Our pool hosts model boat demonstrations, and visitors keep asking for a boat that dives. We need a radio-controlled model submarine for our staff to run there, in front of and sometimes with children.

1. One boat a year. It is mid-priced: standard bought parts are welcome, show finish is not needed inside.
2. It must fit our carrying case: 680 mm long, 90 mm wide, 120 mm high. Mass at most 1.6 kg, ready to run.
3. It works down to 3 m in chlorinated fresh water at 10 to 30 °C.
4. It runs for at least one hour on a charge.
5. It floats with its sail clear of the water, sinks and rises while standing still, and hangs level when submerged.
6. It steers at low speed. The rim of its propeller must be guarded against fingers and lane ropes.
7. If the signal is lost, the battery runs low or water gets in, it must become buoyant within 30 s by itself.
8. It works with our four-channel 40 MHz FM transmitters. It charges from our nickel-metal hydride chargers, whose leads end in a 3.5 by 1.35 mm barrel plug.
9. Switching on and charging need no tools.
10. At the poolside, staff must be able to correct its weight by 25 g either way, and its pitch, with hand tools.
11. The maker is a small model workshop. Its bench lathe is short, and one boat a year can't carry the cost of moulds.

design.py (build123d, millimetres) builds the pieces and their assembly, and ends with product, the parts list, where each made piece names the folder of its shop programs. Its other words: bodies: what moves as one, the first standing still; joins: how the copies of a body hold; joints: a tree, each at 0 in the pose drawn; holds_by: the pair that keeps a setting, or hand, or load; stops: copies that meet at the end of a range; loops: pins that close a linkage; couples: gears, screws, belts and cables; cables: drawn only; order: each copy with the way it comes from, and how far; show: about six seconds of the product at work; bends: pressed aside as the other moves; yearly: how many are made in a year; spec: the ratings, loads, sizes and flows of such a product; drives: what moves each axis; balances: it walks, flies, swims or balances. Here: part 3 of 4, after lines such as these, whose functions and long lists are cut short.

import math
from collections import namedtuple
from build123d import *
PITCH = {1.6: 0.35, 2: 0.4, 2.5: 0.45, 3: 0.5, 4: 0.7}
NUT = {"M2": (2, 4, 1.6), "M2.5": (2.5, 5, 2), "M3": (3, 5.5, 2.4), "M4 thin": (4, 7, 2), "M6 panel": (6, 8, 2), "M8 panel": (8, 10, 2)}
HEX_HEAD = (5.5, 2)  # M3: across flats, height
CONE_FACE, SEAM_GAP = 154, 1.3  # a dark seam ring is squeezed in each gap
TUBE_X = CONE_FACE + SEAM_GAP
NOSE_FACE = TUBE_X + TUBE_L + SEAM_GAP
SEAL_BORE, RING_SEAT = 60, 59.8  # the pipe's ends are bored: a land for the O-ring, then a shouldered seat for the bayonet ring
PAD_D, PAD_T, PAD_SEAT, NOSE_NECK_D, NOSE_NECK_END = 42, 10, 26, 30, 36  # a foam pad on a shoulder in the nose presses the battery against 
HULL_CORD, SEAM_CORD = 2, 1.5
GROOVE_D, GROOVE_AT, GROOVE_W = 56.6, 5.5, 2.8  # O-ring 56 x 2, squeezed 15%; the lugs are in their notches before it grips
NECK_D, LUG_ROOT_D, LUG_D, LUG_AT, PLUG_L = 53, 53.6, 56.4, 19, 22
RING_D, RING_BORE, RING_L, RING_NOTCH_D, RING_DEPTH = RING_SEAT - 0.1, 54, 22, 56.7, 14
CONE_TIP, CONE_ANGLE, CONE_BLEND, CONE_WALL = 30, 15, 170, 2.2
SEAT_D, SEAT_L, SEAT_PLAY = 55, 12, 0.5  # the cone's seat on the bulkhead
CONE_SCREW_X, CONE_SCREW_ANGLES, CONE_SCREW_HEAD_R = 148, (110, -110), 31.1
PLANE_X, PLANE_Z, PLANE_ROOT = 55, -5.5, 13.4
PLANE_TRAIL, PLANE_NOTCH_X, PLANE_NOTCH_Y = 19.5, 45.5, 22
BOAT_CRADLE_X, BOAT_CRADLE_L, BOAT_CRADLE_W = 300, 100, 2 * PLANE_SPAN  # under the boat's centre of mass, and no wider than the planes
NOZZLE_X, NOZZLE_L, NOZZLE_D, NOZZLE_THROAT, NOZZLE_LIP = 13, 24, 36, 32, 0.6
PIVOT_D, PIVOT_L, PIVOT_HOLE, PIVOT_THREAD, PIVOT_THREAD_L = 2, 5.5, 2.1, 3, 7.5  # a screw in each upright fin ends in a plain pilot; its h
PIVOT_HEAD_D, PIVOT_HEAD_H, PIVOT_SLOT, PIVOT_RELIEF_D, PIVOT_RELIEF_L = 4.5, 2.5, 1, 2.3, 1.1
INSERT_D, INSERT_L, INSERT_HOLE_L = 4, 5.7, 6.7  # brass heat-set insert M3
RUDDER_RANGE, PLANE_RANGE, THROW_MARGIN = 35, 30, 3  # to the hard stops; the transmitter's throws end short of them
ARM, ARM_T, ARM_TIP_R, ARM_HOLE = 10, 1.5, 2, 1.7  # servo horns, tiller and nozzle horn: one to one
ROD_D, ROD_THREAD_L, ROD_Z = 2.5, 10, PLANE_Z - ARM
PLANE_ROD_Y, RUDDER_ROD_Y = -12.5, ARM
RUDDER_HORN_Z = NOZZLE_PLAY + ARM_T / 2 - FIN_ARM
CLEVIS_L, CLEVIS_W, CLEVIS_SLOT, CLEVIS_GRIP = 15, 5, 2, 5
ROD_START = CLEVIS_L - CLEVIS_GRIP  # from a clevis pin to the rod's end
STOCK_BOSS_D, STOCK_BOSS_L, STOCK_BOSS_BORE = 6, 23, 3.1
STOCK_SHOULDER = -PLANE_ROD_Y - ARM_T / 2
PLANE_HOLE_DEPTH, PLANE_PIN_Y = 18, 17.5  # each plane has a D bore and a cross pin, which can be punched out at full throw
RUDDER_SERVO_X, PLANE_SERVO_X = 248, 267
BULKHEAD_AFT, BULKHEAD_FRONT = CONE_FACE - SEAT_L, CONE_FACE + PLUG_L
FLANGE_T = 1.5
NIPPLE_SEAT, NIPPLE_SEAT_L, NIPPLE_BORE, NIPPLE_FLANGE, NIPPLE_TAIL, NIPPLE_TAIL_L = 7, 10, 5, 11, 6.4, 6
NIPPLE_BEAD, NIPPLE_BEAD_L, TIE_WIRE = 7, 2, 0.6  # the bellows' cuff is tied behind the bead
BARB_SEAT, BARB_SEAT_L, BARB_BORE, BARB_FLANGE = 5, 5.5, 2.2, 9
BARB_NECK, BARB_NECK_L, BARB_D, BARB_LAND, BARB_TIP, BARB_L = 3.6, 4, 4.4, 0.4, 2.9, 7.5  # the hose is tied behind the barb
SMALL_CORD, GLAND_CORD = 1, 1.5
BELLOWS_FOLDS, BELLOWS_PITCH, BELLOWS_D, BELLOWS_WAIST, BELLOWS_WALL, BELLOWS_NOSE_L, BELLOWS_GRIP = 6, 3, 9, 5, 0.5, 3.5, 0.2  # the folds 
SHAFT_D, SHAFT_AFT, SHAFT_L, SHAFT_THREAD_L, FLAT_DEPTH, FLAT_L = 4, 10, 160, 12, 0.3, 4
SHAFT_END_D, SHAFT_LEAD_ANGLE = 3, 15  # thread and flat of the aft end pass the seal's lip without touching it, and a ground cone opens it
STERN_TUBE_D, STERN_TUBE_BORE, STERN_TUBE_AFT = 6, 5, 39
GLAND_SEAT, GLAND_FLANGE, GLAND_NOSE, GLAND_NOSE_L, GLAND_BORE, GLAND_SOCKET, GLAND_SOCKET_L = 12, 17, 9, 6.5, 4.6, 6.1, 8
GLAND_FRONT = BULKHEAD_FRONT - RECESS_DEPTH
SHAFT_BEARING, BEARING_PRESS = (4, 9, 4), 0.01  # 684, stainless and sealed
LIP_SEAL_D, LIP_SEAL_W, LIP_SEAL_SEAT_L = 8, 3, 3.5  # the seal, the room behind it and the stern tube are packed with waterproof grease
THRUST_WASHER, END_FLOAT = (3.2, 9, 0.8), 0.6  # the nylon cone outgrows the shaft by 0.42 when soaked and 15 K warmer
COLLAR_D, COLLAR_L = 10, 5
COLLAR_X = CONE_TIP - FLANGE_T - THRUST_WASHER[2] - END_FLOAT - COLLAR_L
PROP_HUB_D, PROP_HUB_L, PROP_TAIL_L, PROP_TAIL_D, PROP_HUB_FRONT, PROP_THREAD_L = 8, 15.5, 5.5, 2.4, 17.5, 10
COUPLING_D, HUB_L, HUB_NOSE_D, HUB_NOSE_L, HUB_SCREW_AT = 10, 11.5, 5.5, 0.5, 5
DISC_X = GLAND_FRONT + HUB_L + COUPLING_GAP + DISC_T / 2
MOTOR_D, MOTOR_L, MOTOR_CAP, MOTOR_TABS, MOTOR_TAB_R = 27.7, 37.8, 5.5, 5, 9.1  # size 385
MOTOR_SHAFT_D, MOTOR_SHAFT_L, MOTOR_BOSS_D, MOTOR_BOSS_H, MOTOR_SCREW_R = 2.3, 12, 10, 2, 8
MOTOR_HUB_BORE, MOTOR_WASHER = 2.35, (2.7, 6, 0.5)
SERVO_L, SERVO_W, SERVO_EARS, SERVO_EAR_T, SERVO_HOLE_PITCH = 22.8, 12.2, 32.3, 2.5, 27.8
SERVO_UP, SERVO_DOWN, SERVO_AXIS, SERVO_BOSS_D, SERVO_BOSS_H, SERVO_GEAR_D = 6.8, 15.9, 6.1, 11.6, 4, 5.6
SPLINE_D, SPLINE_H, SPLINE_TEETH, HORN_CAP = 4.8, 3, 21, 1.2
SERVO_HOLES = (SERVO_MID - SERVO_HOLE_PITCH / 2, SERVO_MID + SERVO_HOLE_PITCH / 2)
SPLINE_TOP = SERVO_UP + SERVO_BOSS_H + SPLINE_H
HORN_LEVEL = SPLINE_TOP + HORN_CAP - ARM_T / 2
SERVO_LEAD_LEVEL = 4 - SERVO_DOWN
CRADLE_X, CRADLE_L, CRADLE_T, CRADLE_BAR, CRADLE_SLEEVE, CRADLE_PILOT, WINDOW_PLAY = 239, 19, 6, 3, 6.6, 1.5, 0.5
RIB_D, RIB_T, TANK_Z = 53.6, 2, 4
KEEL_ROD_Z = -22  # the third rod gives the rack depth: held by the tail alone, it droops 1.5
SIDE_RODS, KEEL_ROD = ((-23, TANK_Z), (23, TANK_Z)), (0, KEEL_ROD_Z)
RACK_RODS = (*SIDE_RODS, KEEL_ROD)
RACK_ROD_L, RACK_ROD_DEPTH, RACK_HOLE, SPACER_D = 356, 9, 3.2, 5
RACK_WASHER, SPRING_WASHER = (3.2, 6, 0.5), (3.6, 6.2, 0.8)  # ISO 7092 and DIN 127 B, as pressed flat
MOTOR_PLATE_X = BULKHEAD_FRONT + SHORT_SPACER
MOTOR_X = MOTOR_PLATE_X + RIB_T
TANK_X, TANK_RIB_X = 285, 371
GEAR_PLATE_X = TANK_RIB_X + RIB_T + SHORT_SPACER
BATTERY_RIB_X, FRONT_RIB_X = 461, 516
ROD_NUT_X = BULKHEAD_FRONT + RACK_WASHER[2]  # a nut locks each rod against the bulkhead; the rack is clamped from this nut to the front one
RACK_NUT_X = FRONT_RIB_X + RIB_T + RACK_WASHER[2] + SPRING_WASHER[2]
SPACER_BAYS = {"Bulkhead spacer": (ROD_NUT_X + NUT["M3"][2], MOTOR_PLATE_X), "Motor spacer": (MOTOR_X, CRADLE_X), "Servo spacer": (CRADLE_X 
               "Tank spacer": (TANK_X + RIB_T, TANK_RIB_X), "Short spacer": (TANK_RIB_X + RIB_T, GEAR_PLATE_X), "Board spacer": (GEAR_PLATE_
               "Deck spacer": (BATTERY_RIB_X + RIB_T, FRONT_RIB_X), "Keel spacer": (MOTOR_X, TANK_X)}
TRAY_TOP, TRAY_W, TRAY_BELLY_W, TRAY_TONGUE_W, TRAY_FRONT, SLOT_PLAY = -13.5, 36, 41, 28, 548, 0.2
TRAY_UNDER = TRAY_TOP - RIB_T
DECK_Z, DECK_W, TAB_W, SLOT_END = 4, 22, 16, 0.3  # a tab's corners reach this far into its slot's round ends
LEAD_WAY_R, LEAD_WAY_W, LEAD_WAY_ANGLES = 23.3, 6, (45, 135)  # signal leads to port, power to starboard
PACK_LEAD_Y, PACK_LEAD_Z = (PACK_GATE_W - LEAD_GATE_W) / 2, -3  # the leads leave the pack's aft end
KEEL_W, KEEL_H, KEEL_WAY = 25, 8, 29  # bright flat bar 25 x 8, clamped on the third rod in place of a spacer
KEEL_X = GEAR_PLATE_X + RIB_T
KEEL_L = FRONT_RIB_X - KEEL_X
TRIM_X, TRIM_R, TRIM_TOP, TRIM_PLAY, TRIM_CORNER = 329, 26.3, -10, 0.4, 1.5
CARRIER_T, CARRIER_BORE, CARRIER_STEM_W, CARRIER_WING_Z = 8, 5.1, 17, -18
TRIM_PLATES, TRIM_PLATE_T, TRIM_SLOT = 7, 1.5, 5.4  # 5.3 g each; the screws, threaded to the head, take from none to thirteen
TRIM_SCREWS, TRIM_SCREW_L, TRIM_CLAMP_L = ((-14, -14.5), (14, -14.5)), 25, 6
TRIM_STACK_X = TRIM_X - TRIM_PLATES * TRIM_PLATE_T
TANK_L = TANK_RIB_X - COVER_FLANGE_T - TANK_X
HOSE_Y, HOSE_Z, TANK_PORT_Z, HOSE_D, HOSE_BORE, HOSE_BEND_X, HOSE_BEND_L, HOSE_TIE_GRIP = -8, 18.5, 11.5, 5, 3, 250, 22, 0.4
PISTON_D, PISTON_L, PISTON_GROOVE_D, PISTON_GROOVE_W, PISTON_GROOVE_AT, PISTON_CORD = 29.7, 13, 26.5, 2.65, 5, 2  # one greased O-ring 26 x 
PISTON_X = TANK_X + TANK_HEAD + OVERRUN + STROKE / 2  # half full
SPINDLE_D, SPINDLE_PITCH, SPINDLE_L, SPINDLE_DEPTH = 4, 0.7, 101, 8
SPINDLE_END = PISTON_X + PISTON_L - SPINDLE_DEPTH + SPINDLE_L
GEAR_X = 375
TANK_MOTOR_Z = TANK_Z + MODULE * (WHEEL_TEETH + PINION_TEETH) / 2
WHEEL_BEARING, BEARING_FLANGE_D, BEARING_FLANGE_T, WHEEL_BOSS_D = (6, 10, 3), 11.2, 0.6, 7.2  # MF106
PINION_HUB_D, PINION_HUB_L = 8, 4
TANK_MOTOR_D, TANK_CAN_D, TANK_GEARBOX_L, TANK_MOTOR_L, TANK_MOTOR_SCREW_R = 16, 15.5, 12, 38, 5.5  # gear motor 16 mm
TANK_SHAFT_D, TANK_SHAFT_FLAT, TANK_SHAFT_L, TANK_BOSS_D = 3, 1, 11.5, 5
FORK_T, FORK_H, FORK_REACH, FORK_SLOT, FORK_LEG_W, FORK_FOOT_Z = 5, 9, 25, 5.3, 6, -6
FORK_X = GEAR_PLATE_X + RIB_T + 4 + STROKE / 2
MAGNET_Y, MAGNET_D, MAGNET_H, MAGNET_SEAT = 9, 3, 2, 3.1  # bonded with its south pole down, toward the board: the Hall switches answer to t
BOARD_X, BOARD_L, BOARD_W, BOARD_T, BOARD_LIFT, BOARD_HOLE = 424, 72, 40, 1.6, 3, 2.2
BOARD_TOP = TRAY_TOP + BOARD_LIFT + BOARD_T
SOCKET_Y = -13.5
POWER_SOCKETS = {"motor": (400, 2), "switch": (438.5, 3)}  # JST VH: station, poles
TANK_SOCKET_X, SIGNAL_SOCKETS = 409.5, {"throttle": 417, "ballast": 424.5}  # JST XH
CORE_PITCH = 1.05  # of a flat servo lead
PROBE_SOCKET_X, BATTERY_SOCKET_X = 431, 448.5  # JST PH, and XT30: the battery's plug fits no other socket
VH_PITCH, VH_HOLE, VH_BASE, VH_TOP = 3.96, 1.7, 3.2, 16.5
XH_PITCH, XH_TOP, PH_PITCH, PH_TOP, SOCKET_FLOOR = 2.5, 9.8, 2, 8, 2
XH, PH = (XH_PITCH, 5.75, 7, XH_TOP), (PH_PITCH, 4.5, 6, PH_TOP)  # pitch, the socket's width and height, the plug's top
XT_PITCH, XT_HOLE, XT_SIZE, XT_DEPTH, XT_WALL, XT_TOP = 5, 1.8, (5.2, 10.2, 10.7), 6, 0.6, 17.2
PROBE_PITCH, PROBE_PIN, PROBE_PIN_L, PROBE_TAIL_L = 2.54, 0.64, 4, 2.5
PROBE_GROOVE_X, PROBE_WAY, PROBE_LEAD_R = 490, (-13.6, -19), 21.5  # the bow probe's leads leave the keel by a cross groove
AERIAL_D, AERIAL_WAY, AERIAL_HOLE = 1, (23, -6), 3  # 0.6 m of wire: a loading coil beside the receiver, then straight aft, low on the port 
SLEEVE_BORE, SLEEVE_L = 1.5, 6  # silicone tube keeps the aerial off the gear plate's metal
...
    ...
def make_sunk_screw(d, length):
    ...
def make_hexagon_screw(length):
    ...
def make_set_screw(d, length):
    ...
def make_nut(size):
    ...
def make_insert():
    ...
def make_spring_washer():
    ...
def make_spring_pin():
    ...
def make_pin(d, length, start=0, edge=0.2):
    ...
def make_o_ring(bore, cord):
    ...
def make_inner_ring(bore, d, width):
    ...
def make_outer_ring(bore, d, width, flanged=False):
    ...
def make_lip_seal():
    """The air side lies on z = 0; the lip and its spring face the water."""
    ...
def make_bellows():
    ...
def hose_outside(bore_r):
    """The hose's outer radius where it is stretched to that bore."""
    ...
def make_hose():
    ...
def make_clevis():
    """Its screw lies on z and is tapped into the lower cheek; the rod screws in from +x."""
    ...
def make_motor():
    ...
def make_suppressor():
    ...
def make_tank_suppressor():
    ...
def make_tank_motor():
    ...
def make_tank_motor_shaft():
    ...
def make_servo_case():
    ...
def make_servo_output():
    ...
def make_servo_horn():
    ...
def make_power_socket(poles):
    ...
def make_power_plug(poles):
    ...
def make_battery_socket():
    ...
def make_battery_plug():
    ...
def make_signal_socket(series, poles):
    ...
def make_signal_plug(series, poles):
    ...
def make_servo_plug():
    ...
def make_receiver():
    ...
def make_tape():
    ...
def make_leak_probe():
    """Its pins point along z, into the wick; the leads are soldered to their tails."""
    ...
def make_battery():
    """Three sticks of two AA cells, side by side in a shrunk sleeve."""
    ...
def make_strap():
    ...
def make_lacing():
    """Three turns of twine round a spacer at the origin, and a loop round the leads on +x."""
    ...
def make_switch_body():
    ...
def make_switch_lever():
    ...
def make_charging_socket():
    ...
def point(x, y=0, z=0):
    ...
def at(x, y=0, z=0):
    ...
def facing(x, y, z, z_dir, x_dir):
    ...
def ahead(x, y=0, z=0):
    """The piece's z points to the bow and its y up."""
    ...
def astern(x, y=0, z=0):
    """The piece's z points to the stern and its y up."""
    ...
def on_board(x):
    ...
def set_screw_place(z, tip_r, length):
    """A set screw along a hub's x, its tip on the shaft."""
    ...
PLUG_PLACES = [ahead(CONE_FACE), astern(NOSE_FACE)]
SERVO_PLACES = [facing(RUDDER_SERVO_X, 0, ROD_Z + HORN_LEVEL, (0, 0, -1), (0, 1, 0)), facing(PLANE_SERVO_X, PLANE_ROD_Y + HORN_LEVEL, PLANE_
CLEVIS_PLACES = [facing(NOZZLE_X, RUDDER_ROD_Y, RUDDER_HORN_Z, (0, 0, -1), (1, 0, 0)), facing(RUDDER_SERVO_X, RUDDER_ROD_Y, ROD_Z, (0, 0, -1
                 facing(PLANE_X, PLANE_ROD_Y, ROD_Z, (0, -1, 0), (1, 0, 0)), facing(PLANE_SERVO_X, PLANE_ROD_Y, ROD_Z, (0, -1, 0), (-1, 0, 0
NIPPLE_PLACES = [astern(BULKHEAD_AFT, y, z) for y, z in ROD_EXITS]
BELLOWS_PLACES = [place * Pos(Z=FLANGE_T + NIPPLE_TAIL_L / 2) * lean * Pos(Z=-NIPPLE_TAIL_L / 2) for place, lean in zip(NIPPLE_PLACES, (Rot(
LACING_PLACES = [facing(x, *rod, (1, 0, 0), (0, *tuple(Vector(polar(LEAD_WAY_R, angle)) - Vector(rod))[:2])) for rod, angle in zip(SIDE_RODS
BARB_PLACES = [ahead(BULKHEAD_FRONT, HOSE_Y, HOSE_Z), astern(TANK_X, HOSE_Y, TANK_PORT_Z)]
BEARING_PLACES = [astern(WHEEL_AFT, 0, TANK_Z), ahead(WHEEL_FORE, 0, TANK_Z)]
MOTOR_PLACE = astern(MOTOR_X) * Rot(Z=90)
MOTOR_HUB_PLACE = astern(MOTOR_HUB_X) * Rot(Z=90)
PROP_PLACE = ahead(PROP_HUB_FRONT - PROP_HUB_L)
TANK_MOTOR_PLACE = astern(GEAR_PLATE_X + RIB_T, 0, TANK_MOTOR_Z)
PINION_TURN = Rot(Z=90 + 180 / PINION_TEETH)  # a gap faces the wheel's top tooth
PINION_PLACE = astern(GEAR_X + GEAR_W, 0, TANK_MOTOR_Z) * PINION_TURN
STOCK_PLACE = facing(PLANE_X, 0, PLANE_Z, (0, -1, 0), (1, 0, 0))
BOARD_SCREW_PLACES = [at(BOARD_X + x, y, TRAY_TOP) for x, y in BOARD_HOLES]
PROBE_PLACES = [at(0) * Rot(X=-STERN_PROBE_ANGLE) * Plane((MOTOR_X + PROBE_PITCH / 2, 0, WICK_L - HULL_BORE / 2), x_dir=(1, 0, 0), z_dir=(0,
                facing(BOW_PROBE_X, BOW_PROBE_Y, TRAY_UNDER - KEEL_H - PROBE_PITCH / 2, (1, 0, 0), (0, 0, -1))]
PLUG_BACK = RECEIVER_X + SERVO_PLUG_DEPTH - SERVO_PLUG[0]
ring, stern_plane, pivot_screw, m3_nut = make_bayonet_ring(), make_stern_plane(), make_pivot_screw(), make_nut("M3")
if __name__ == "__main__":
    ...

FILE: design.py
    rod_nipple, hose_nipple, blade, tank_rib, trim_plate = make_rod_nipple(), make_hose_nipple(), make_propeller_blade(), make_tank_rib(), make_trim_plate()
    spacers = {name: make_spacer(name) for name in SPACER_BAYS}
    servo_case, servo_output, servo_horn, clevis, bellows = make_servo_case(), make_servo_output(), make_servo_horn(), make_clevis(), make_bellows()
    hub_screw, m2_screw, m2_nut, thin_nut = make_set_screw(3, 3), make_pan_screw(2, 4), make_nut("M2"), make_nut("M4 thin")

    def spacers_on(rods, name):
        return [ahead(SPACER_BAYS[name][0], y, z) * spacers[name] for y, z in rods]

    assembly = Compound(children=[
        ahead(TUBE_X) * make_hull_tube(),  # Hull tube-1
        *[place * Pos(Z=SEAM_GAP + RING_DEPTH) * ring for place in PLUG_PLACES],  # Bayonet ring
        PLUG_PLACES[0] * make_bulkhead(),  # Bulkhead-1
        PLUG_PLACES[1] * make_nose_cap(),  # Nose cap-1
        astern(NOSE_FACE + PAD_SEAT) * make_battery_pad(),  # Battery pad-1
        ahead(BOAT_CRADLE_X) * make_boat_cradle(),  # Boat cradle-1
        ahead(BOAT_CRADLE_X + (BOAT_CRADLE_L - STRAP_W) / 2) * make_cradle_strap(),  # Cradle strap-1
        *[place * Pos(Z=GROOVE_AT + GROOVE_W / 2) * make_o_ring(GROOVE_D, HULL_CORD) for place in PLUG_PLACES],  # Hull O-ring
        *[place * Pos(Z=SEAM_GAP / 2) * make_o_ring(SEAL_BORE, SEAM_CORD) for place in PLUG_PLACES],  # Seam ring
        at(0) * make_sail(),  # Sail-1
        at(0) * make_tail_cone(),  # Tail cone-1
        *[facing(CONE_SCREW_X, y * CONE_SCREW_HEAD_R, z * CONE_SCREW_HEAD_R, (0, y, z), (1, 0, 0)) * make_sunk_screw(3, 10) for y, z in map(radial, CONE_SCREW_ANGLES)],  # Cone screw
        at(NOZZLE_X) * make_nozzle(),  # Nozzle-1
        *[at(0) * plane.location * make_insert() for plane in PIVOT_PLANES],  # Pivot insert
        *[at(0) * plane.location * pivot_screw for plane in PIVOT_PLANES],  # Pivot screw
        *[at(0) * place * stern_plane for place in PLANE_PLACES],  # Stern plane
        *[facing(PLANE_NOTCH_X, way * PLANE_PIN_Y, PLANE_Z, (1, 0, 0), (0, 0, 1)) * make_spring_pin() for way in (1, -1)],  # Plane pin
        STOCK_PLACE * make_plane_stock(),  # Plane stock-1
        STOCK_PLACE * Pos(Z=STOCK_SHOULDER) * make_tiller(),  # Tiller-1
        STOCK_PLACE * Pos(Z=-STOCK_SHOULDER - ARM_T) * plain_tube(RACK_HOLE, STOCK_BOSS_D, ARM_T),  # Stock washer-1
        at(NOZZLE_X + ROD_START, RUDDER_ROD_Y, RUDDER_HORN_Z) * make_rudder_rod(),  # Rudder rod-1
        at(PLANE_X + ROD_START, PLANE_ROD_Y, ROD_Z) * make_plane_rod(),  # Plane rod-1
        *[place * clevis for place in CLEVIS_PLACES],  # Clevis
        *[place * Pos(Z=CLEVIS_W / 2) * make_pan_screw(1.6, CLEVIS_W) for place in CLEVIS_PLACES],  # Clevis screw
        *[place * Pos(X=CLEVIS_L) * Rot(Y=90) * make_nut("M2.5") for place in CLEVIS_PLACES],  # Clevis nut
        *[place * rod_nipple for place in NIPPLE_PLACES],  # Rod nipple
        *[place * Pos(Z=-cord_level(NIPPLE_ROOM)) * make_o_ring(NIPPLE_SEAT, SMALL_CORD) for place in NIPPLE_PLACES],  # Nipple O-ring
        *[place * bellows for place in BELLOWS_PLACES],  # Bellows
        *[place * Pos(Z=NIPPLE_NECK_L / 2) * make_o_ring(NIPPLE_TAIL + 2 * BELLOWS_WALL - BELLOWS_GRIP, TIE_WIRE) for place in BELLOWS_PLACES],  # Bellows tie
        at(CRADLE_X) * make_servo_cradle(),  # Servo cradle-1
        *[place * servo_case for place in SERVO_PLACES],  # Servo case
        *[place * servo_output for place in SERVO_PLACES],  # Servo output
        *[place * servo_horn for place in SERVO_PLACES],  # Servo horn
        *[place * Pos(Z=SPLINE_TOP + HORN_CAP) * m2_screw for place in SERVO_PLACES],  # Horn screw
        *[place * Pos(x, 0, SERVO_EAR_T) * make_tapping_screw(2, 8) for place in SERVO_PLACES for x in SERVO_HOLES],  # Servo screw
        ahead(BULKHEAD_AFT) * make_stern_gland(),  # Stern gland-1
        ahead(BULKHEAD_AFT + cord_level(GLAND_ROOM)) * make_o_ring(GLAND_SEAT, GLAND_CORD),  # Gland O-ring-1
        ahead(STERN_TUBE_AFT) * make_stern_tube(),  # Stern tube-1
        astern(BULKHEAD_AFT + GLAND_AFT) * make_trim_float(),  # Trim float-1
        astern(BULKHEAD_AFT + GLAND_SEAL_AT + LIP_SEAL_W) * make_lip_seal(),  # Lip seal-1
        astern(GLAND_FRONT) * make_outer_ring(*SHAFT_BEARING),  # Shaft bearing outer ring-1
        astern(GLAND_FRONT) * make_inner_ring(*SHAFT_BEARING),  # Shaft bearing inner ring-1
        ahead(CONE_TIP) * make_stern_bush(),  # Stern bush-1
        ahead(SHAFT_AFT) * make_propeller_shaft(),  # Propeller shaft-1
        ahead(COLLAR_X + COLLAR_L + END_FLOAT / 2) * plain_tube(*THRUST_WASHER),  # Thrust washer-1
        ahead(COLLAR_X) * make_thrust_collar(),  # Thrust collar-1
        ahead(COLLAR_X) * set_screw_place(COLLAR_L / 2, COLLAR_FLAT, 3) * hub_screw,  # Hub screw-1
        ahead(PROP_HUB_FRONT) * m3_nut,  # Propeller nut-1
        PROP_PLACE * make_propeller_hub(),  # Propeller hub-1
        *[PROP_PLACE * place * blade for place in BLADE_PLACES],  # Propeller blade
        ahead(GLAND_FRONT) * make_shaft_hub(),  # Shaft hub-1
        ahead(GLAND_FRONT) * set_screw_place(HUB_SCREW_AT, HUB_FLAT, 3) * hub_screw,  # Hub screw-2
        ahead(DISC_X) * make_coupling_disc(),  # Coupling disc-1
        MOTOR_HUB_PLACE * make_motor_hub(),  # Motor hub-1
        MOTOR_HUB_PLACE * set_screw_place(HUB_SCREW_AT, MOTOR_SHAFT_D / 2, 3) * hub_screw,  # Hub screw-3
        MOTOR_PLACE * make_motor(),  # Motor-1
        MOTOR_PLACE * make_pin(MOTOR_SHAFT_D, MOTOR_SHAFT_L + 2.9, -2.9),  # Motor shaft-1
        *[MOTOR_PLACE * Rot(Z=turn) * make_suppressor() for turn in (0, 180)],  # Suppressor
        *[MOTOR_PLACE * Pos(way * MOTOR_SCREW_R, 0, RIB_T) * plain_tube(*MOTOR_WASHER) for way in (1, -1)],  # Motor washer
        *[MOTOR_PLACE * Pos(way * MOTOR_SCREW_R, 0, RIB_T + MOTOR_WASHER[2]) * make_pan_screw(2.5, 5) for way in (1, -1)],  # Motor screw
        ahead(MOTOR_PLATE_X) * make_motor_plate(),  # Motor plate-1
        *[ahead(x) * tank_rib for x in (TANK_X, TANK_RIB_X)],  # Tank rib
        ahead(GEAR_PLATE_X) * make_gear_plate(),  # Gear plate-1
        ahead(BATTERY_RIB_X) * make_battery_rib(),  # Battery rib-1
        ahead(FRONT_RIB_X) * make_front_rib(),  # Front rib-1
        *[astern(BULKHEAD_FRONT - RACK_ROD_DEPTH, y, z) * make_pin(3, RACK_ROD_L, -RACK_ROD_L, 0.36) for y, z in RACK_RODS],  # Rack rod
        *[ahead(x, y, z) * plain_tube(*RACK_WASHER) for x in (BULKHEAD_FRONT, FRONT_RIB_X + RIB_T) for y, z in RACK_RODS],  # Rack washer
        *[ahead(ROD_NUT_X, y, z) * Rot(Z=30) * m3_nut for y, z in RACK_RODS],  # Rod nut
        *[ahead(RACK_NUT_X - SPRING_WASHER[2], y, z) * make_spring_washer() for y, z in RACK_RODS],  # Rack spring washer
        *[ahead(RACK_NUT_X, y, z) * Rot(Z=30) * m3_nut for y, z in RACK_RODS],  # Rack nut
        *spacers_on(RACK_RODS, "Bulkhead spacer"),  # Bulkhead spacer
        *spacers_on(RACK_RODS, "Short spacer"),  # Short spacer
        *spacers_on(SIDE_RODS, "Motor spacer"),  # Motor spacer
        *spacers_on(SIDE_RODS, "Servo spacer"),  # Servo spacer
        *spacers_on([KEEL_ROD], "Keel spacer"),  # Keel spacer
        *spacers_on(RACK_RODS, "Tank spacer"),  # Tank spacer
        *spacers_on(SIDE_RODS, "Board spacer"),  # Board spacer
        *spacers_on(SIDE_RODS, "Deck spacer"),  # Deck spacer
        at(0, 0, TRAY_UNDER) * make_tray(),  # Tray-1
        at(0, 0, DECK_Z) * make_receiver_deck(),  # Receiver deck-1
        at(KEEL_X + KEEL_L / 2, 0, TRAY_UNDER) * make_keel_weight(),  # Keel weight-1
        ahead(TRIM_X) * make_trim_carrier(),  # Trim carrier-1
        ahead(TRIM_X, *KEEL_ROD) * set_screw_place(CARRIER_T / 2, SPACER_D / 2, TRIM_CLAMP_L) * make_set_screw(3, TRIM_CLAMP_L),  # Trim clamp screw-1

        *[ahead(TRIM_X - (k + 1) * TRIM_PLATE_T) * trim_plate for k in range(TRIM_PLATES)],  # Trim plate
        *[astern(TRIM_STACK_X, y, z) * make_hexagon_screw(TRIM_SCREW_L) for y, z in TRIM_SCREWS],  # Trim screw
        ahead(TANK_X, 0, TANK_Z) * make_tank_cylinder(),  # Tank cylinder-1
        ahead(TANK_X + TANK_L, 0, TANK_Z) * make_tank_cover(),  # Tank cover-1
        *[place * hose_nipple for place in BARB_PLACES],  # Hose nipple
        *[place * Pos(Z=-cord_level(BARB_ROOM)) * make_o_ring(BARB_SEAT, SMALL_CORD) for place in BARB_PLACES],  # Hose nipple O-ring
        at(BULKHEAD_FRONT + FLANGE_T, HOSE_Y, HOSE_Z) * make_hose(),  # Hose-1
        *[place * Pos(Z=FLANGE_T + BARB_NECK_L / 2) * make_o_ring(2 * hose_outside(BARB_NECK / 2) - HOSE_TIE_GRIP, TIE_WIRE) for place in BARB_PLACES],  # Hose tie
        ahead(PISTON_X, 0, TANK_Z) * make_piston(),  # Piston-1
        ahead(PISTON_X + PISTON_GROOVE_AT + PISTON_GROOVE_W / 2, 0, TANK_Z) * make_o_ring(PISTON_GROOVE_D, PISTON_CORD),  # Piston O-ring-1
        ahead(SPINDLE_END, 0, TANK_Z) * make_pin(SPINDLE_D, SPINDLE_L, -SPINDLE_L, 0.48),  # Spindle-1
        *[ahead(x, 0, TANK_Z) * thin_nut for x in (PISTON_X + PISTON_L, FORK_X - NUT["M4 thin"][2], FORK_X + FORK_T)],  # Spindle nut
        ahead(FORK_X, 0, TANK_Z) * make_guide_fork(),  # Guide fork-1
        at(FORK_X + FORK_T / 2, MAGNET_Y, FORK_FOOT_Z) * make_pin(MAGNET_D, MAGNET_H, edge=0.15),  # Magnet-1
        ahead(GEAR_X, 0, TANK_Z) * make_nut_wheel(),  # Nut wheel-1
        *[place * make_outer_ring(*WHEEL_BEARING, flanged=True) for place in BEARING_PLACES],  # Wheel bearing outer ring
        *[place * make_inner_ring(*WHEEL_BEARING) for place in BEARING_PLACES],  # Wheel bearing inner ring
        PINION_PLACE * make_pinion(),  # Pinion-1
        PINION_PLACE * set_screw_place(-PINION_HUB_L / 2, TANK_SHAFT_FLAT, 3) * make_set_screw(2, 3),  # Pinion screw-1
        TANK_MOTOR_PLACE * make_tank_motor(),  # Tank motor-1
        TANK_MOTOR_PLACE * PINION_TURN * make_tank_motor_shaft(),  # Tank motor shaft-1
        *[TANK_MOTOR_PLACE * Rot(Z=turn) * make_tank_suppressor() for turn in (0, 180)],  # Tank suppressor
        *[TANK_MOTOR_PLACE * Pos(way * TANK_MOTOR_SCREW_R, 0, RIB_T) * m2_screw for way in (1, -1)],  # Tank motor screw
        at(BOARD_X, 0, BOARD_TOP - BOARD_T) * make_control_board(),  # Control board-1
        *[place * plain_tube(BOARD_HOLE, 4, BOARD_LIFT) for place in BOARD_SCREW_PLACES],  # Board pillar
        *[place * Pos(Z=BOARD_LIFT + BOARD_T) * make_pan_screw(2, 10) for place in BOARD_SCREW_PLACES],  # Board screw
        *[place * Pos(Z=-RIB_T - NUT["M2"][2]) * m2_nut for place in BOARD_SCREW_PLACES],  # Board nut
        on_board(POWER_SOCKETS["motor"][0]) * make_power_socket(POWER_SOCKETS["motor"][1]),  # Power socket-1
        on_board(POWER_SOCKETS["motor"][0]) * make_power_plug(POWER_SOCKETS["motor"][1]),  # Power plug-1
        on_board(POWER_SOCKETS["switch"][0]) * make_power_socket(POWER_SOCKETS["switch"][1]),  # Switch socket-1
        on_board(POWER_SOCKETS["switch"][0]) * make_power_plug(POWER_SOCKETS["switch"][1]),  # Switch plug-1
        on_board(BATTERY_SOCKET_X) * make_battery_socket(),  # Battery socket-1
        on_board(BATTERY_SOCKET_X) * make_battery_plug(),  # Battery plug-1
        on_board(TANK_SOCKET_X) * make_signal_socket(XH, 2),  # Tank socket-1
        on_board(TANK_SOCKET_X) * make_signal_plug(XH, 2),  # Tank plug-1
        *[on_board(x) * make_signal_socket(XH, 3) for x in SIGNAL_SOCKETS.values()],  # Signal socket
        *[on_board(x) * make_signal_plug(XH, 3) for x in SIGNAL_SOCKETS.values()],  # Signal plug
        on_board(PROBE_SOCKET_X) * make_signal_socket(PH, 4),  # Probe socket-1
        on_board(PROBE_SOCKET_X) * make_signal_plug(PH, 4),  # Probe plug-1
        *[place * make_leak_probe() for place in PROBE_PLACES],  # Leak probe
        *[place * make_probe_wick() for place in PROBE_PLACES],  # Probe wick
        ahead(BATTERY_X, 0, BATTERY_Z) * make_battery(),  # Battery-1
        ahead(STRAP_X, 0, BATTERY_Z) * make_strap(),  # Battery strap-1
        *[place * make_lacing() for place in LACING_PLACES],  # Lacing
        at(RECEIVER_X, 0, DECK_Z + RIB_T) * make_tape(),  # Receiver tape-1
        ahead(RECEIVER_X, 0, RECEIVER_Z) * make_receiver(),  # Receiver-1
        *[ahead(PLUG_BACK, y, RECEIVER_Z) * make_servo_plug() for y in CHANNELS_Y],  # Receiver plug
        ahead(FRONT_RIB_X, *COIL_AT) * make_aerial_bobbin(),  # Aerial bobbin-1
        ahead(GEAR_PLATE_X + (RIB_T - SLEEVE_L) / 2, *AERIAL_WAY) * plain_tube(SLEEVE_BORE, AERIAL_HOLE, SLEEVE_L),  # Aerial grommet-1
        ahead(FRONT_RIB_X, 0, SWITCH_Z) * make_switch_body(),  # Switch body-1
        ahead(FRONT_RIB_X, 0, SWITCH_Z) * make_switch_lever(),  # Switch lever-1
        ahead(FRONT_RIB_X + RIB_T, 0, SWITCH_Z) * make_nut("M6 panel"),  # Switch nut-1
        ahead(FRONT_RIB_X + RIB_T, JACK_Y, JACK_Z) * make_charging_socket(),  # Charging socket-1
        astern(FRONT_RIB_X, JACK_Y, JACK_Z) * make_nut("M8 panel"),  # Charging socket nut-1
    ])


# ======== The product

YELLOW, GREY_PVC, WHITE, LAMINATE = "#e3bd18 paint", "#7d8287 plastic", "white plastic", "#c9c27a plastic"
AFT, FORE, PORT, STARBOARD, ABOVE, BELOW = [-1, 0, 0], [1, 0, 0], [0, 1, 0], [0, -1, 0], [0, 0, 1], [0, 0, -1]


def made(name, material, finish, **more):
    return {name: {"folder": name.lower().replace(" ", "_"), "material": material, "finish": finish, **more}}


def unit(name, material, finish, grams, **more):
    return {"bought": name, "material": material, "finish": finish, "grams": grams, **more}


def thread(d, start, end, male=False, pitch=None):
    return {"male": male, "d": d, "pitch": pitch or PITCH[d], "from": list(start), "to": list(end)}


def stainless(name):
    return {"bought": name, "material": "stainless steel 316", "finish": "stainless steel"}


def nitrile(size):
    return {"bought": f"ORING {size}", "material": "rubber NBR", "finish": "black rubber"}


def copies(name, *numbers):
    return [f"{name}-{n}" for n in numbers]


def put(names, way=None, travel=20, **more):
    return {"put": [names] if isinstance(names, str) else names, **({"from": way, "travel": travel} if way else {}), **more}


def way_of(place, way=(0, 0, 1)):
    """A direction of a placed piece, in the product's frame."""
    return list((place * Pos(*way)).position - place.position)


def wire(d, colour, *stations):
    """A lead through (x, y, z, direction) stations; no lead crosses a moving joint."""
    return {"d": d, "finish": f"{colour} plastic", "through": [["hull", point(x, y, z), list(way)] for x, y, z, way in stations]}


def lead_way(angle, aside, radius=LEAD_WAY_R):
    """(y, z) of one of two leads that lie side by side in a rib's way."""
    (y, z), (dy, dz) = polar(radius, angle), polar(aside, angle + 90)
    return y + dy, z + dz


def motor_wires():
    tab_x, top = MOTOR_X + MOTOR_L + MOTOR_TABS - 1, BOARD_TOP + VH_TOP
    ends = {1: [(tab_x + 1.5, -10.5, 11.5, (-1, 2, -1)), (tab_x, -1.4, MOTOR_TAB_R, PORT)], -1: [(tab_x, -16.5, 4, BELOW), (tab_x, -1.4, -MOTOR_TAB_R, PORT)]}
    return [wire(1.5, colour, (POWER_SOCKETS["motor"][0], SOCKET_Y + side * VH_PITCH / 2, top, ABOVE), (GEAR_PLATE_X + 3, *lead_way(135, -1.2 * side), AFT),
                 (RUDDER_SERVO_X - 3, *lead_way(135, -1.2 * side), AFT), *ends[side]) for side, colour in ((1, "red"), (-1, "blue"))]


def battery_wires():
    top, wires = BOARD_TOP + XT_TOP, []
    for side, colour in ((1, "red"), (-1, "black")):
        y, pin_y = PACK_LEAD_Y + side, SOCKET_Y + side * XT_PITCH / 2
        wires.append(wire(1.5, colour, (BATTERY_X, y, PACK_LEAD_Z, AFT), (BATTERY_X - 5.5, y, PACK_LEAD_Z + 5.5, ABOVE), (BATTERY_X - 5, pin_y, top + 1, ABOVE),
                          (BATTERY_SOCKET_X + 5, pin_y, top + 6, AFT), (BATTERY_SOCKET_X, pin_y, top, BELOW)))
    return wires


def switch_wires():
    """The switch joins the fused battery to the board, or to the charging socket."""
    x, top, level = POWER_SOCKETS["switch"][0], BOARD_TOP + VH_TOP, SWITCH_Z + 1.5
    tags_x, jack_x = FRONT_RIB_X - SWITCH_CASE[2] - SWITCH_TAG_L, FRONT_RIB_X + RIB_T - JACK_L - JACK_TAG[2]
    wires = [wire(1.5, colour, (x, y, top, ABOVE), (x + 10, y + 1, level - 2, FORE), (RECEIVER_X + 6, SWITCH_TAGS[tag] - 2, level, FORE),
                  (tags_x - 8, SWITCH_TAGS[tag], level, FORE), (tags_x, SWITCH_TAGS[tag], SWITCH_Z, FORE))
             for y, tag, colour in ((SOCKET_Y, "battery", "red"), (SOCKET_Y + VH_PITCH, "run", "orange"))]
    return [*wires,
            wire(1.5, "black", (x, SOCKET_Y - VH_PITCH, top, ABOVE), (x + 10, SOCKET_Y - VH_PITCH + 1, level - 4, FORE), (BATTERY_X, JACK_Y - 0.5, level - 4, FORE),
                 (jack_x - 10, JACK_Y, JACK_Z - JACK_TAG_PITCH, FORE), (jack_x, JACK_Y, JACK_Z - JACK_TAG_PITCH, FORE)),
            wire(1, "red", (tags_x, SWITCH_TAGS["charge"], SWITCH_Z, AFT), (tags_x - 7, -7.5, SWITCH_Z, (-1, -1, 0)), (jack_x - 8, JACK_Y + 2, JACK_Z + 3.5, (0, -1, -1)), (jack_x, JACK_Y, JACK_Z, FORE))]


def probe_tail(place, side):
    """(x, y, z) of the tail of one of a probe's pins."""
    return tuple((place * Pos(0, side * PROBE_PITCH / 2, -PROBE_PITCH - PROBE_TAIL_L)).position - Vector(point(0)))


def probe_wires():
    """The stern probe's pair goes with the motor's leads; the bow probe's through the keel's cross groove, along its side, and up round the tray's edge."""
    top, edge_y, wires = BOARD_TOP + PH_TOP, -TRAY_BELLY_W / 2 - 0.5, []
    for side, colour in ((1, "violet"), (-1, "grey")):
        (x, y, z), way, pin_y = probe_tail(PROBE_PLACES[0], -side), lead_way(135, -0.45 * side, PROBE_LEAD_R), SOCKET_Y + (1 + side / 2) * PH_PITCH
        wires.append(wire(0.8, colour, (x, y, z - 0.5, FORE), (x + 14, -16 + side / 2, -16 + side / 2, (1, -0.5, 1)),
                          (x + 26, -17 + side / 2, 2, (1, 0, 1.5)), (CRADLE_X - 5, -19.5 + side / 2, 10, FORE), (CRADLE_X + CRADLE_L, -19.5 + side / 2, 10, FORE),
                          (TANK_X - 5, *way, FORE), (GEAR_PLATE_X + 3, *way, FORE), (TANK_SOCKET_X - 8, -10 + side / 2, 14, FORE),
                          (PROBE_SOCKET_X - 6, -12.5 + side / 2, 13.5, FORE), (PROBE_SOCKET_X, pin_y, top, BELOW)))
        (x, y, z), way, pin_y = probe_tail(PROBE_PLACES[1], side), (PROBE_WAY[0], PROBE_WAY[1] + 0.45 * side), pin_y - 2 * PH_PITCH
        rise_x, groove_z = PROBE_SOCKET_X - 6 - side / 2, KEEL_ROD_Z + 0.45 * side
        wires.append(wire(0.8, colour, (x, y, z, AFT), (PROBE_GROOVE_X, y - 4, groove_z - 0.5, (0, -2, 1)), (PROBE_GROOVE_X, 1 - KEEL_W / 2, groove_z + 0.3, STARBOARD),
                          (PROBE_GROOVE_X - 3, way[0] - 0.3, groove_z + 1, (-3, 0, 1)), (PROBE_GROOVE_X - 12, *way, AFT), (rise_x + 12, *way, AFT),
                          (rise_x + 1.5, edge_y, TRAY_UNDER, (-1, -1, 2)), (rise_x, edge_y, BOARD_TOP + 1, ABOVE), (rise_x, -19.5, top + 3, ABOVE),
                          (rise_x + 3, (pin_y - 19.5) / 2, top + 7 + side / 2, (3, 2, 0)), (PROBE_SOCKET_X, pin_y, top + 3, BELOW), (PROBE_SOCKET_X, pin_y, top, BELOW)))
    return wires


def tank_wires():
    tab_x, top = GEAR_PLATE_X + RIB_T + TANK_MOTOR_L + 3, BOARD_TOP + XH_TOP
    wires = []
    for side, colour in ((1, "yellow"), (-1, "green")):
        pin_y, tab_y = SOCKET_Y + side * XH_PITCH / 2, -side * TANK_MOTOR_SCREW_R
        y = pin_y - 2
        wires.append(wire(1, colour, (TANK_SOCKET_X, pin_y, top, ABOVE), (TANK_SOCKET_X, y, 9, ABOVE), (TANK_SOCKET_X + 10, y, TANK_MOTOR_Z, FORE), (tab_x, y, TANK_MOTOR_Z, FORE),
                          (tab_x + (tab_y - y) / 2, (y + tab_y) / 2, TANK_MOTOR_Z, PORT), (tab_x, tab_y, TANK_MOTOR_Z, AFT)))
    return wires


def flat_lead(*stations):
    """The three cores of a servo lead through (x, y, z, direction, across) stations."""
    return [wire(1, colour, *[(x + k * across[0], y + k * across[1], z + k * across[2], way) for x, y, z, way, across in stations])
            for k, colour in ((-CORE_PITCH, "brown"), (0, "red"), (CORE_PITCH, "orange"))]


def signal_leads():
    top, plugs = BOARD_TOP + XH_TOP, [[(PLUG_BACK - 8, y, RECEIVER_Z, FORE, ABOVE), (PLUG_BACK, y, RECEIVER_Z, FORE, ABOVE)] for y in CHANNELS_Y]
    rudder_way, plane_way, ballast_x, throttle_x = lead_way(45, 1.2), lead_way(45, -1.2), SIGNAL_SOCKETS["ballast"], SIGNAL_SOCKETS["throttle"]
    rudder_z, plane_y, plane_z = ROD_Z + HORN_LEVEL - SERVO_LEAD_LEVEL, PLANE_ROD_Y + HORN_LEVEL - SERVO_LEAD_LEVEL, PLANE_Z - SERVO_AXIS
    pins = (0, XH_PITCH / CORE_PITCH, 0)  # the cores part to the plug's three pins, brown to starboard
    return [*flat_lead((ballast_x, SOCKET_Y, top, ABOVE, pins), (ballast_x + 7, -7.5, 10.5, (2, 1, 0.3), (-0.5, 0.5, 0.7)), *plugs[0]),
            *flat_lead((throttle_x, SOCKET_Y, top, ABOVE, pins), (throttle_x + 9, -7, 10.5, (1, 1, 0), (-0.5, 0.5, 0.7)), (throttle_x + 22, CHANNELS_Y[1], 11.5, FORE, ABOVE), *plugs[1]),
            *flat_lead((RUDDER_SERVO_X, SERVO_AXIS, rudder_z, PORT, AFT), (RUDDER_SERVO_X + 12, *rudder_way, FORE, ABOVE), (BOARD_X + 6, *rudder_way, FORE, ABOVE), *plugs[2]),
            *flat_lead((PLANE_SERVO_X, plane_y, plane_z, BELOW, FORE), (PLANE_SERVO_X + 5.5, plane_y + 1, plane_z - 5.5, FORE, ABOVE), (PLANE_SERVO_X + 11, plane_y + 2.5, plane_z, ABOVE, AFT),
                       (PLANE_SERVO_X + 11, plane_way[0], 9, ABOVE, AFT), (TANK_X - 1, *plane_way, FORE, ABOVE), (BOARD_X + 8, *plane_way, FORE, ABOVE), *plugs[3])]


def aerial():
    """From the receiver's front on to the bobbin, down between the port spacer and the cells, and taut through four ribs to a knot behind the last."""
    radius, (y, z), coil = (BOBBIN_D + AERIAL_D) / 2 + 0.1, COIL_AT, []
    for k in range(round(4 * COIL_TURNS) + 1):
        dy, dz = polar(radius, 90 * (k - 1))
        coil.append((COIL_X - COIL_PITCH * k / 4, y + dy, z + dz, (-COIL_PITCH / (2 * math.pi), -dz, dy)))
    front, end_x = RECEIVER_X + RECEIVER_SIZE[0], coil[-1][0]
    return wire(AERIAL_D, "white", (front, 7, z - radius, FORE), (COIL_X - radius, 7, z - radius, FORE), (COIL_X, 7 + radius, z - radius, PORT), *coil,
                (end_x - 2, 14.5, 6, (-1, 2, -2)), (end_x - 9, 20.3, 0.8, (-2, 1, -1)), (BATTERY_X + 3, *AERIAL_WAY, AFT), (TANK_X - 3, *AERIAL_WAY, AFT))


MOTOR_NAME, SERVO_NAME = "small brushed DC motor 385, 12 V, 9500 rpm", "hobby servo micro 9 g, plastic gears, 0.15 N m"
TANK_MOTOR_NAME, SWITCH_NAME = "gear motor 16 mm, 6 V, 350 rpm, 0.024 N m, stall 1.5 A", "miniature lever switch, changeover, 6 A 30 V, 6 mm bush"
WHEEL_BEARING_NAME, SHAFT_BEARING_NAME = "stainless flanged ball bearing SMF106 ZZ, 6 x 10 x 3", "stainless ball bearing S684 2RS, 4 x 9 x 4"
LEVER_WAY = polar(15, SWITCH_TILT)  # rib and nut pass along the leaning lever
LOCKED_THREADS = [*zip(copies("Hub screw", 1, 2, 3), ("Thrust collar-1", "Shaft hub-1", "Motor hub-1")), ("Pinion screw-1", "Pinion-1"),
                  *[(nut, "Spindle-1") for nut in copies("Spindle nut", 1, 2, 3)], *zip(copies("Board screw", 1, 2, 3, 4), copies("Board nut", 1, 2, 3, 4)),
                  *[(screw, "Tank motor-1") for screw in copies("Tank motor screw", 1, 2)], *[(name, "Propeller shaft-1") for name in ("Propeller nut-1", "Propeller hub-1")],
                  *zip(copies("Rod nut", 1, 2, 3), copies("Rack rod", 1, 2, 3))]
RUDDER_THROW, PLANE_THROW = RUDDER_RANGE - THROW_MARGIN, PLANE_RANGE - THROW_MARGIN
BOARD_SOCKETS = ["Power socket-1", "Switch socket-1", "Battery socket-1", "Tank socket-1", *copies("Signal socket", 1, 2), "Probe socket-1"]
BOARD_PLUGS = [name.replace("socket", "plug") for name in BOARD_SOCKETS]
TRIM_STACK = copies("Trim plate", *range(1, TRIM_PLATES + 1))
TRIM_RANGE = [TANK_X + RIB_T - TRIM_STACK_X + HEX_HEAD[1], TANK_RIB_X - TRIM_STACK_X - TRIM_SCREW_L]
WHEEL_TURN = -360 / SPINDLE_PITCH  # degrees of the nut wheel for each mm of the piston

product = {
    "name": "RC model submarine with steering nozzle and piston tank",
    "yearly": 1,
    "balances": True,  # it swims; on land it stands in its cradle
    "pieces": {
        **made("Hull tube", "PVC", YELLOW, inside=GREY_PVC), **made("Bayonet ring", "PVC", GREY_PVC), **made("Nose cap", "PVC", YELLOW),
        **made("Bulkhead", "acetal (POM)", WHITE, threads=[
            *[thread(3, (y, z, PLUG_L), (y, z, PLUG_L - RACK_THREAD_L)) for y, z in RACK_RODS],
            *[thread(3, *[(y * r, z * r, CONE_SCREW_X - CONE_FACE) for r in (SEAT_D / 2, SEAT_D / 2 - CONE_THREAD_L)]) for y, z in map(radial, CONE_SCREW_ANGLES)]]),
        **made("Sail", "PA12", YELLOW), **made("Tail cone", "PA12", YELLOW), **made("Nozzle", "PA12", YELLOW), **made("Stern plane", "PA12", YELLOW),
        **made("Pivot screw", "stainless steel 316", "stainless steel", threads=[thread(PIVOT_THREAD, (0, 0, -PIVOT_RELIEF_L), (0, 0, -PIVOT_THREAD_L), male=True)]),
        **made("Plane stock", "stainless spring steel 301", "stainless steel"), **made("Tiller", "brass C260", "brass"),
        **made("Rudder rod", "stainless steel 316", "stainless steel"), **made("Plane rod", "stainless steel 316", "stainless steel"),
        **made("Rod nipple", "brass C360", "brass"), **made("Hose nipple", "brass C360", "brass"), **made("Servo cradle", "PA12", "#d8d8d2 plastic"),
        **made("Stern gland", "brass C360", "brass"), **made("Stern tube", "brass C260", "brass"), **made("Stern bush", "acetal (POM)", WHITE),
        **made("Trim float", "foam", "#9cc4e4 foam"), **made("Battery pad", "foam", "dark grey foam"), **made("Boat cradle", "foam", "dark grey foam"),
        **made("Probe wick", "felt", "white felt"), **made("Aerial bobbin", "PVC", GREY_PVC),
        **made("Propeller shaft", "stainless steel 316", "stainless steel", threads=[thread(SHAFT_END_D, (0, 0, 0), (0, 0, SHAFT_THREAD_L), male=True)]),
        **made("Propeller hub", "brass C360", "brass", threads=[thread(SHAFT_END_D, (0, 0, PROP_HUB_L), (0, 0, PROP_HUB_L - PROP_THREAD_L))]),
        **made("Propeller blade", "brass C260", "brass"), **made("Thrust collar", "brass C360", "brass"),
        **made("Shaft hub", "brass C360", "brass"), **made("Motor hub", "brass C360", "brass"), **made("Coupling disc", "acetal (POM)", "black plastic"),
        **made("Motor plate", "aluminium 5052-H32", "aluminium"), **made("Gear plate", "aluminium 5052-H32", "aluminium"),
        **made("Tank rib", "phenolic laminate", LAMINATE), **made("Battery rib", "phenolic laminate", LAMINATE), **made("Front rib", "phenolic laminate", LAMINATE),
        **made("Tray", "phenolic laminate", LAMINATE), **made("Receiver deck", "phenolic laminate", LAMINATE),
        **{name: made(name, "aluminium 6063-T6", "aluminium")[name] for name in SPACER_BAYS},
        **made("Keel weight", "mild steel S235", "zinc steel"), **made("Trim plate", "mild steel S235", "zinc steel"), **made("Trim carrier", "mild steel S235", "zinc steel"),
        **made("Tank cylinder", "PVC", GREY_PVC), **made("Tank cover", "acetal (POM)", WHITE), **made("Piston", "acetal (POM)", WHITE),
        **made("Nut wheel", "brass C360", "brass", threads=[thread(SPINDLE_D, (0, 0, WHEEL_OUTSIDE[0][1]), (0, 0, WHEEL_OUTSIDE[-1][1]))]),
        **made("Pinion", "brass C360", "brass"), **made("Guide fork", "PVC", GREY_PVC),
        **made("Control board", "FR4", "green"),
        "Seam ring": nitrile("60x1.5"),  # soft, 40 Shore A
        "Hull O-ring": nitrile("56x2"), "Gland O-ring": nitrile("12x1.5"), "Nipple O-ring": nitrile("7x1"),
        "Hose nipple O-ring": nitrile("5x1"), "Piston O-ring": nitrile("26x2"),
        "Cone screw": stainless("ISO10642 M3x10"), "Pivot insert": {"bought": f"INSERT M3x{INSERT_L}"},
        "Plane pin": unit("slotted spring pin ISO 8752 1.5 x 12, stainless", "stainless spring steel 301", "stainless steel", 0.1, flexible=True),
        "Clevis screw": stainless("ISO7045 M1.6x5"), "Clevis nut": stainless("ISO4032 M2.5"), "Hub screw": stainless("ISO4026 M3x3"),
        "Propeller nut": stainless("ISO4032 M3"), "Horn screw": stainless("ISO7045 M2x4"), "Servo screw": stainless("TAPPING 2x8"),
        "Motor screw": stainless("ISO7045 M2.5x5"), "Motor washer": stainless("DIN137 M2.5"),
        "Rack rod": stainless(f"ROD M3x{RACK_ROD_L}"), "Rod nut": stainless("ISO4032 M3"),  # locked on its rod, which it drives home at 0.2 N m
        "Rack nut": stainless("ISO4032 M3"),  # it runs free, and 0.15 N m give 250 N; the spring washer follows as the cradle's nylon settles
        "Rack washer": unit("small washer ISO 7092 M3, 3.2 x 6 x 0.5, stainless", "stainless steel 304", "stainless steel", 0.08),
        "Rack spring washer": unit("spring lock washer M3, DIN 127 B, 3.1 x 6.2 x 0.8, stainless", "stainless spring steel 301", "stainless steel", 0.11),
        "Trim screw": stainless(f"ISO4017 M3x{TRIM_SCREW_L}"), "Trim clamp screw": stainless(f"ISO4026 M3x{TRIM_CLAMP_L}"),
        "Spindle": stainless(f"ROD M4x{SPINDLE_L}"), "Spindle nut": stainless("ISO4035 M4"),
        "Pinion screw": stainless("ISO4026 M2x3"), "Tank motor screw": stainless("ISO7045 M2x4"),
        "Board screw": stainless("ISO7045 M2x10"), "Board nut": stainless("ISO4032 M2"), "Magnet": {"bought": "MAGNET 3x2"},
        "Shaft bearing outer ring": unit(SHAFT_BEARING_NAME, "stainless steel 420", "stainless steel", 0.7),
        "Shaft bearing inner ring": unit(SHAFT_BEARING_NAME, "stainless steel 420", "stainless steel", 0.3),
        "Wheel bearing outer ring": unit(WHEEL_BEARING_NAME, "stainless steel 420", "stainless steel", 0.6),
        "Wheel bearing inner ring": unit(WHEEL_BEARING_NAME, "stainless steel 420", "stainless steel", 0.3),
        "Lip seal": unit("rotary shaft seal 4 x 8 x 3, type A, nbr", "rubber NBR", "black rubber", 0.2),
        "Thrust washer": unit("ptfe washer M3, 3.2 x 9 x 0.8", "PTFE", WHITE, 0.1),
        "Stock washer": unit("round spacer M3 x 1.5, bore 3.2, outside 6, nylon", "PA6", WHITE, 0.03),
        "Board pillar": unit("round spacer M2 x 3, bore 2.2, outside 4, nylon", "PA6", WHITE, 0.03),
        "Bellows": unit("pushrod bellows for 2.5 mm rod, 9 x 27.5, 6 folds", "rubber NBR", "black rubber", 0.4),
        "Hose": unit("silicone hose 3 x 5", "silicone", "clear", 1.6, tube=HOSE_D),
        "Hose tie": unit("tying wire 0.6 mm, stainless", "stainless steel 304", "stainless steel", 0.04, flexible=True),
        "Bellows tie": unit("tying wire 0.6 mm, stainless", "stainless steel 304", "stainless steel", 0.06, flexible=True),
        "Clevis": unit("clevis M2.5, 15 mm, for an M1.6 screw pin", "brass", "nickel plated", 1.7,
                       threads=[thread(ROD_D, (CLEVIS_L, 0, 0), (ROD_START - 2, 0, 0)), thread(1.6, (0, 0, -CLEVIS_SLOT / 2), (0, 0, -CLEVIS_W / 2))]),
        "Motor": unit(MOTOR_NAME, "steel", "zinc steel", 75.2, threads=[thread(2.5, (x, 0, 0), (x, 0, -3)) for x in (-MOTOR_SCREW_R, MOTOR_SCREW_R)]),
        "Motor shaft": unit(MOTOR_NAME, "steel", "steel", 0.48),
        **{name: unit("ceramic capacitor 100 nF 50 V", "ceramic, tinned copper leads", "#c98a3c plastic", 0.15) for name in ("Suppressor", "Tank suppressor")},
        "Tank motor": unit(TANK_MOTOR_NAME, "steel", "zinc steel", 23, threads=[thread(2, (x, 0, 0), (x, 0, -3)) for x in (-TANK_MOTOR_SCREW_R, TANK_MOTOR_SCREW_R)]),
        "Tank motor shaft": unit(TANK_MOTOR_NAME, "steel", "steel", 0.8),
        "Servo case": unit(SERVO_NAME, "pa6, glass-filled", "#2450b4 plastic", 8.3),
        "Servo output": unit(SERVO_NAME, "brass", "brass", 0.69, threads=[thread(2, (0, 0, SPLINE_TOP), (0, 0, SPLINE_TOP - SPLINE_H - 1))]),
        "Servo horn": unit("servo horn, 21 teeth, single arm 10 mm", "acetal (POM)", WHITE, 0.3),
        "Power socket": unit("JST VH header B2P-VH, 10 A", "PA6", WHITE, 0.6), "Power plug": unit("JST VH plug VHR-2N, 10 A", "PA6", WHITE, 0.9),
        "Switch socket": unit("JST VH header B3P-VH, 10 A", "PA6", WHITE, 0.9), "Switch plug": unit("JST VH plug VHR-3N, 10 A", "PA6", WHITE, 1.3),
        "Battery socket": unit("XT30 board connector XT30UPB-M, 15 A", "PA6", "#e8b820 plastic", 0.9), "Battery plug": unit("XT30 plug XT30U-F, 15 A", "PA6", "#e8b820 plastic", 1),
        "Probe socket": unit("JST PH header B4B-PH-K, 2 A", "PA6", WHITE, 0.2), "Probe plug": unit("JST PH plug PHR-4, 2 A", "PA6", WHITE, 0.2),
        "Tank socket": unit("JST XH header B2B-XH-A, 3 A", "PA6", WHITE, 0.2), "Tank plug": unit("JST XH plug XHP-2, 3 A", "PA6", WHITE, 0.2),
        "Signal socket": unit("JST XH header B3B-XH-A, 3 A", "PA6", WHITE, 0.3), "Signal plug": unit("JST XH plug XHP-3, 3 A", "PA6", WHITE, 0.3),
        "Leak probe": unit("pin header 1x2, 2.54 mm pitch, gilt pins", "brass", "brass", 0.2),
        "Battery": unit("NiMH battery pack 7.2 V 2000 mAh, 6 AA cells, with lead", "steel", "#3f9b45 plastic", 170),
        "Battery strap": unit("hook-and-loop strap 10 mm", "fabric", "black fabric", 0.6, flexible=True),
        "Cradle strap": unit("hook-and-loop strap 10 mm, 300 long", "fabric", "black fabric", 1.6, flexible=True),
        "Lacing": unit("lacing twine 0.6 mm, waxed polyester", "twine", "black fabric", 0.03, flexible=True),
        "Receiver tape": unit("double-sided foam tape 1 mm", "foam", "dark grey foam", 0.1),
        "Receiver": unit("RC receiver 40 MHz FM, 4 channels, 5 V, with crystal and 0.6 m wire aerial", "ABS", "black plastic", 9),
        "Aerial grommet": unit("silicone tube 1.5 x 3, cut to 6 as a grommet", "silicone", "clear", 0.04),
        "Receiver plug": unit("servo plug, 3 poles, 2.54 mm pitch", "PA6", "dark grey plastic", 0.4),
        "Switch body": unit(SWITCH_NAME, "brass", "nickel plated", 3, threads=[thread(SWITCH_BUSH_D, (0, 0, 0.5), (0, 0, SWITCH_BUSH_L), male=True, pitch=0.75)]),
        "Switch lever": unit(SWITCH_NAME, "brass", "chrome", 0.9),
        "Switch nut": unit("panel nut M6 x 0.75, 8 across flats", "brass", "nickel plated", 0.4, threads=[thread(SWITCH_BUSH_D, (0, 0, 0), (0, 0, 2), pitch=0.75)]),
        "Charging socket": unit("charging socket for a 3.5 x 1.35 barrel plug, M8 bush, 12 V 1 A", "PA6", "black plastic", 1, threads=[thread(JACK_D, (0, 0, -0.5), (0, 0, -JACK_L), male=True, pitch=0.75)]),
        "Charging socket nut": unit("panel nut M8 x 0.75, 10 across flats", "brass", "nickel plated", 0.6, threads=[thread(JACK_D, (0, 0, 0), (0, 0, 2), pitch=0.75)]),
    },

    "bodies": {
        "hull": ["Hull tube-1"],
        "propeller": ["Propeller shaft-1", "Propeller hub-1", *copies("Propeller blade", 1, 2, 3), "Propeller nut-1", "Thrust collar-1", "Thrust washer-1", "Shaft hub-1",
                      "Coupling disc-1", "Motor hub-1", *copies("Hub screw", 1, 2, 3), "Motor shaft-1", "Shaft bearing inner ring-1"],
        "nozzle": ["Nozzle-1"],
        "rudder rod": ["Rudder rod-1", *copies("Clevis", 1, 2), *copies("Clevis screw", 1, 2), *copies("Clevis nut", 1, 2)],
        "rudder horn": ["Servo output-1", "Servo horn-1", "Horn screw-1"],
        "planes": ["Plane stock-1", *copies("Stern plane", 1, 2), *copies("Plane pin", 1, 2), "Tiller-1", "Stock washer-1"],
        "plane rod": ["Plane rod-1", *copies("Clevis", 3, 4), *copies("Clevis screw", 3, 4), *copies("Clevis nut", 3, 4)],
        "plane horn": ["Servo output-2", "Servo horn-2", "Horn screw-2"],
        "piston": ["Piston-1", "Piston O-ring-1", "Spindle-1", *copies("Spindle nut", 1, 2, 3), "Guide fork-1", "Magnet-1"],
        "nut wheel": ["Nut wheel-1", *copies("Wheel bearing inner ring", 1, 2)],
        "pinion": ["Pinion-1", "Pinion screw-1", "Tank motor shaft-1"],
        "switch lever": ["Switch lever-1"],
        "trim weight": ["Trim carrier-1", "Trim clamp screw-1", *TRIM_STACK, *copies("Trim screw", 1, 2)],
    },
    "joins": [
        *[[name, "Hull tube-1", "glue"] for name in (*copies("Bayonet ring", 1, 2), "Sail-1")],  # the seal lands are taped over while the rings are cemented against their shoulders
        ["Cradle strap-1", "Hull tube-1", "tie"], ["Cradle strap-1", "Boat cradle-1", "tie"],  # on land only: it opens by hand, and the boat lifts out
        ["Battery pad-1", "Nose cap-1", "glue"], ["Aerial bobbin-1", "Front rib-1", "glue"], ["Aerial grommet-1", "Gear plate-1", "glue"],
        *[[f"{name}-{n}", face, "glue"] for n, face in ((1, "Motor plate-1"), (2, "Keel weight-1")) for name in ("Leak probe", "Probe wick")],
        *[[f"Plane pin-{n}", name, "press"] for n in (1, 2) for name in ("Plane stock-1", f"Stern plane-{n}")],
        *[[name, "Bulkhead-1", "press"] for name in ("Stern gland-1", *copies("Rod nipple", 1, 2), "Hose nipple-1")],  # knurled, as are the bush and the tank's nipple
        *[[f"Bellows-{n}", f"Rod nipple-{n}", "glue"] for n in (1, 2)], *[[f"Bellows tie-{n}", f"Bellows-{n}", "tie"] for n in (1, 2)],
        *[[f"Clevis screw-{n}", f"Clevis-{n}", "glue"] for n in (1, 2, 3, 4)],  # thread locker: these screws are pins, and aren't drawn tight
        *[[screw, nut, "glue"] for screw, nut in LOCKED_THREADS],  # a weak thread locker, which a key or spanner undoes
        ["Stern tube-1", "Stern gland-1", "solder"], ["Lip seal-1", "Stern gland-1", "press"], ["Shaft bearing outer ring-1", "Stern gland-1", "press"],
        ["Trim float-1", "Stern tube-1", "glue"], *[[name, "Tail cone-1", "press"] for name in ("Stern bush-1", *copies("Pivot insert", 1, 2))], ["Tiller-1", "Plane stock-1", "solder"],
        *[[name, "Propeller hub-1", "solder"] for name in copies("Propeller blade", 1, 2, 3)],
        *[[name, "Motor-1", "solder"] for name in copies("Suppressor", 1, 2)], *[[name, "Tank motor-1", "solder"] for name in copies("Tank suppressor", 1, 2)],
        ["Hose nipple-2", "Tank cylinder-1", "press"], ["Magnet-1", "Guide fork-1", "glue"], ["Wheel bearing outer ring-2", "Gear plate-1", "press"],
        *[[name, "Nut wheel-1", "press"] for name in copies("Wheel bearing inner ring", 1, 2)],
        *[[f"Hose tie-{n}", "Hose-1", "tie"] for n in (1, 2)], *[[f"Hose nipple-{n}", "Hose-1", "press"] for n in (1, 2)],  # the hose is stretched on
        *[[name, "Control board-1", "solder"] for name in BOARD_SOCKETS],
        *[[plug, socket, "press"] for plug, socket in zip(BOARD_PLUGS, BOARD_SOCKETS)],
        *[[name, "Receiver-1", "press"] for name in copies("Receiver plug", 1, 2, 3, 4)],
        ["Receiver tape-1", "Receiver deck-1", "glue"], ["Receiver-1", "Receiver tape-1", "glue"],
        ["Battery strap-1", "Battery-1", "tie"], ["Battery strap-1", "Tray-1", "tie"],  # it closes by hook and loop
        *[[f"Lacing-{n}", spacer, "tie"] for n, spacer in enumerate(copies("Tank spacer", 2, 2, 1, 1), 1)],
    ],
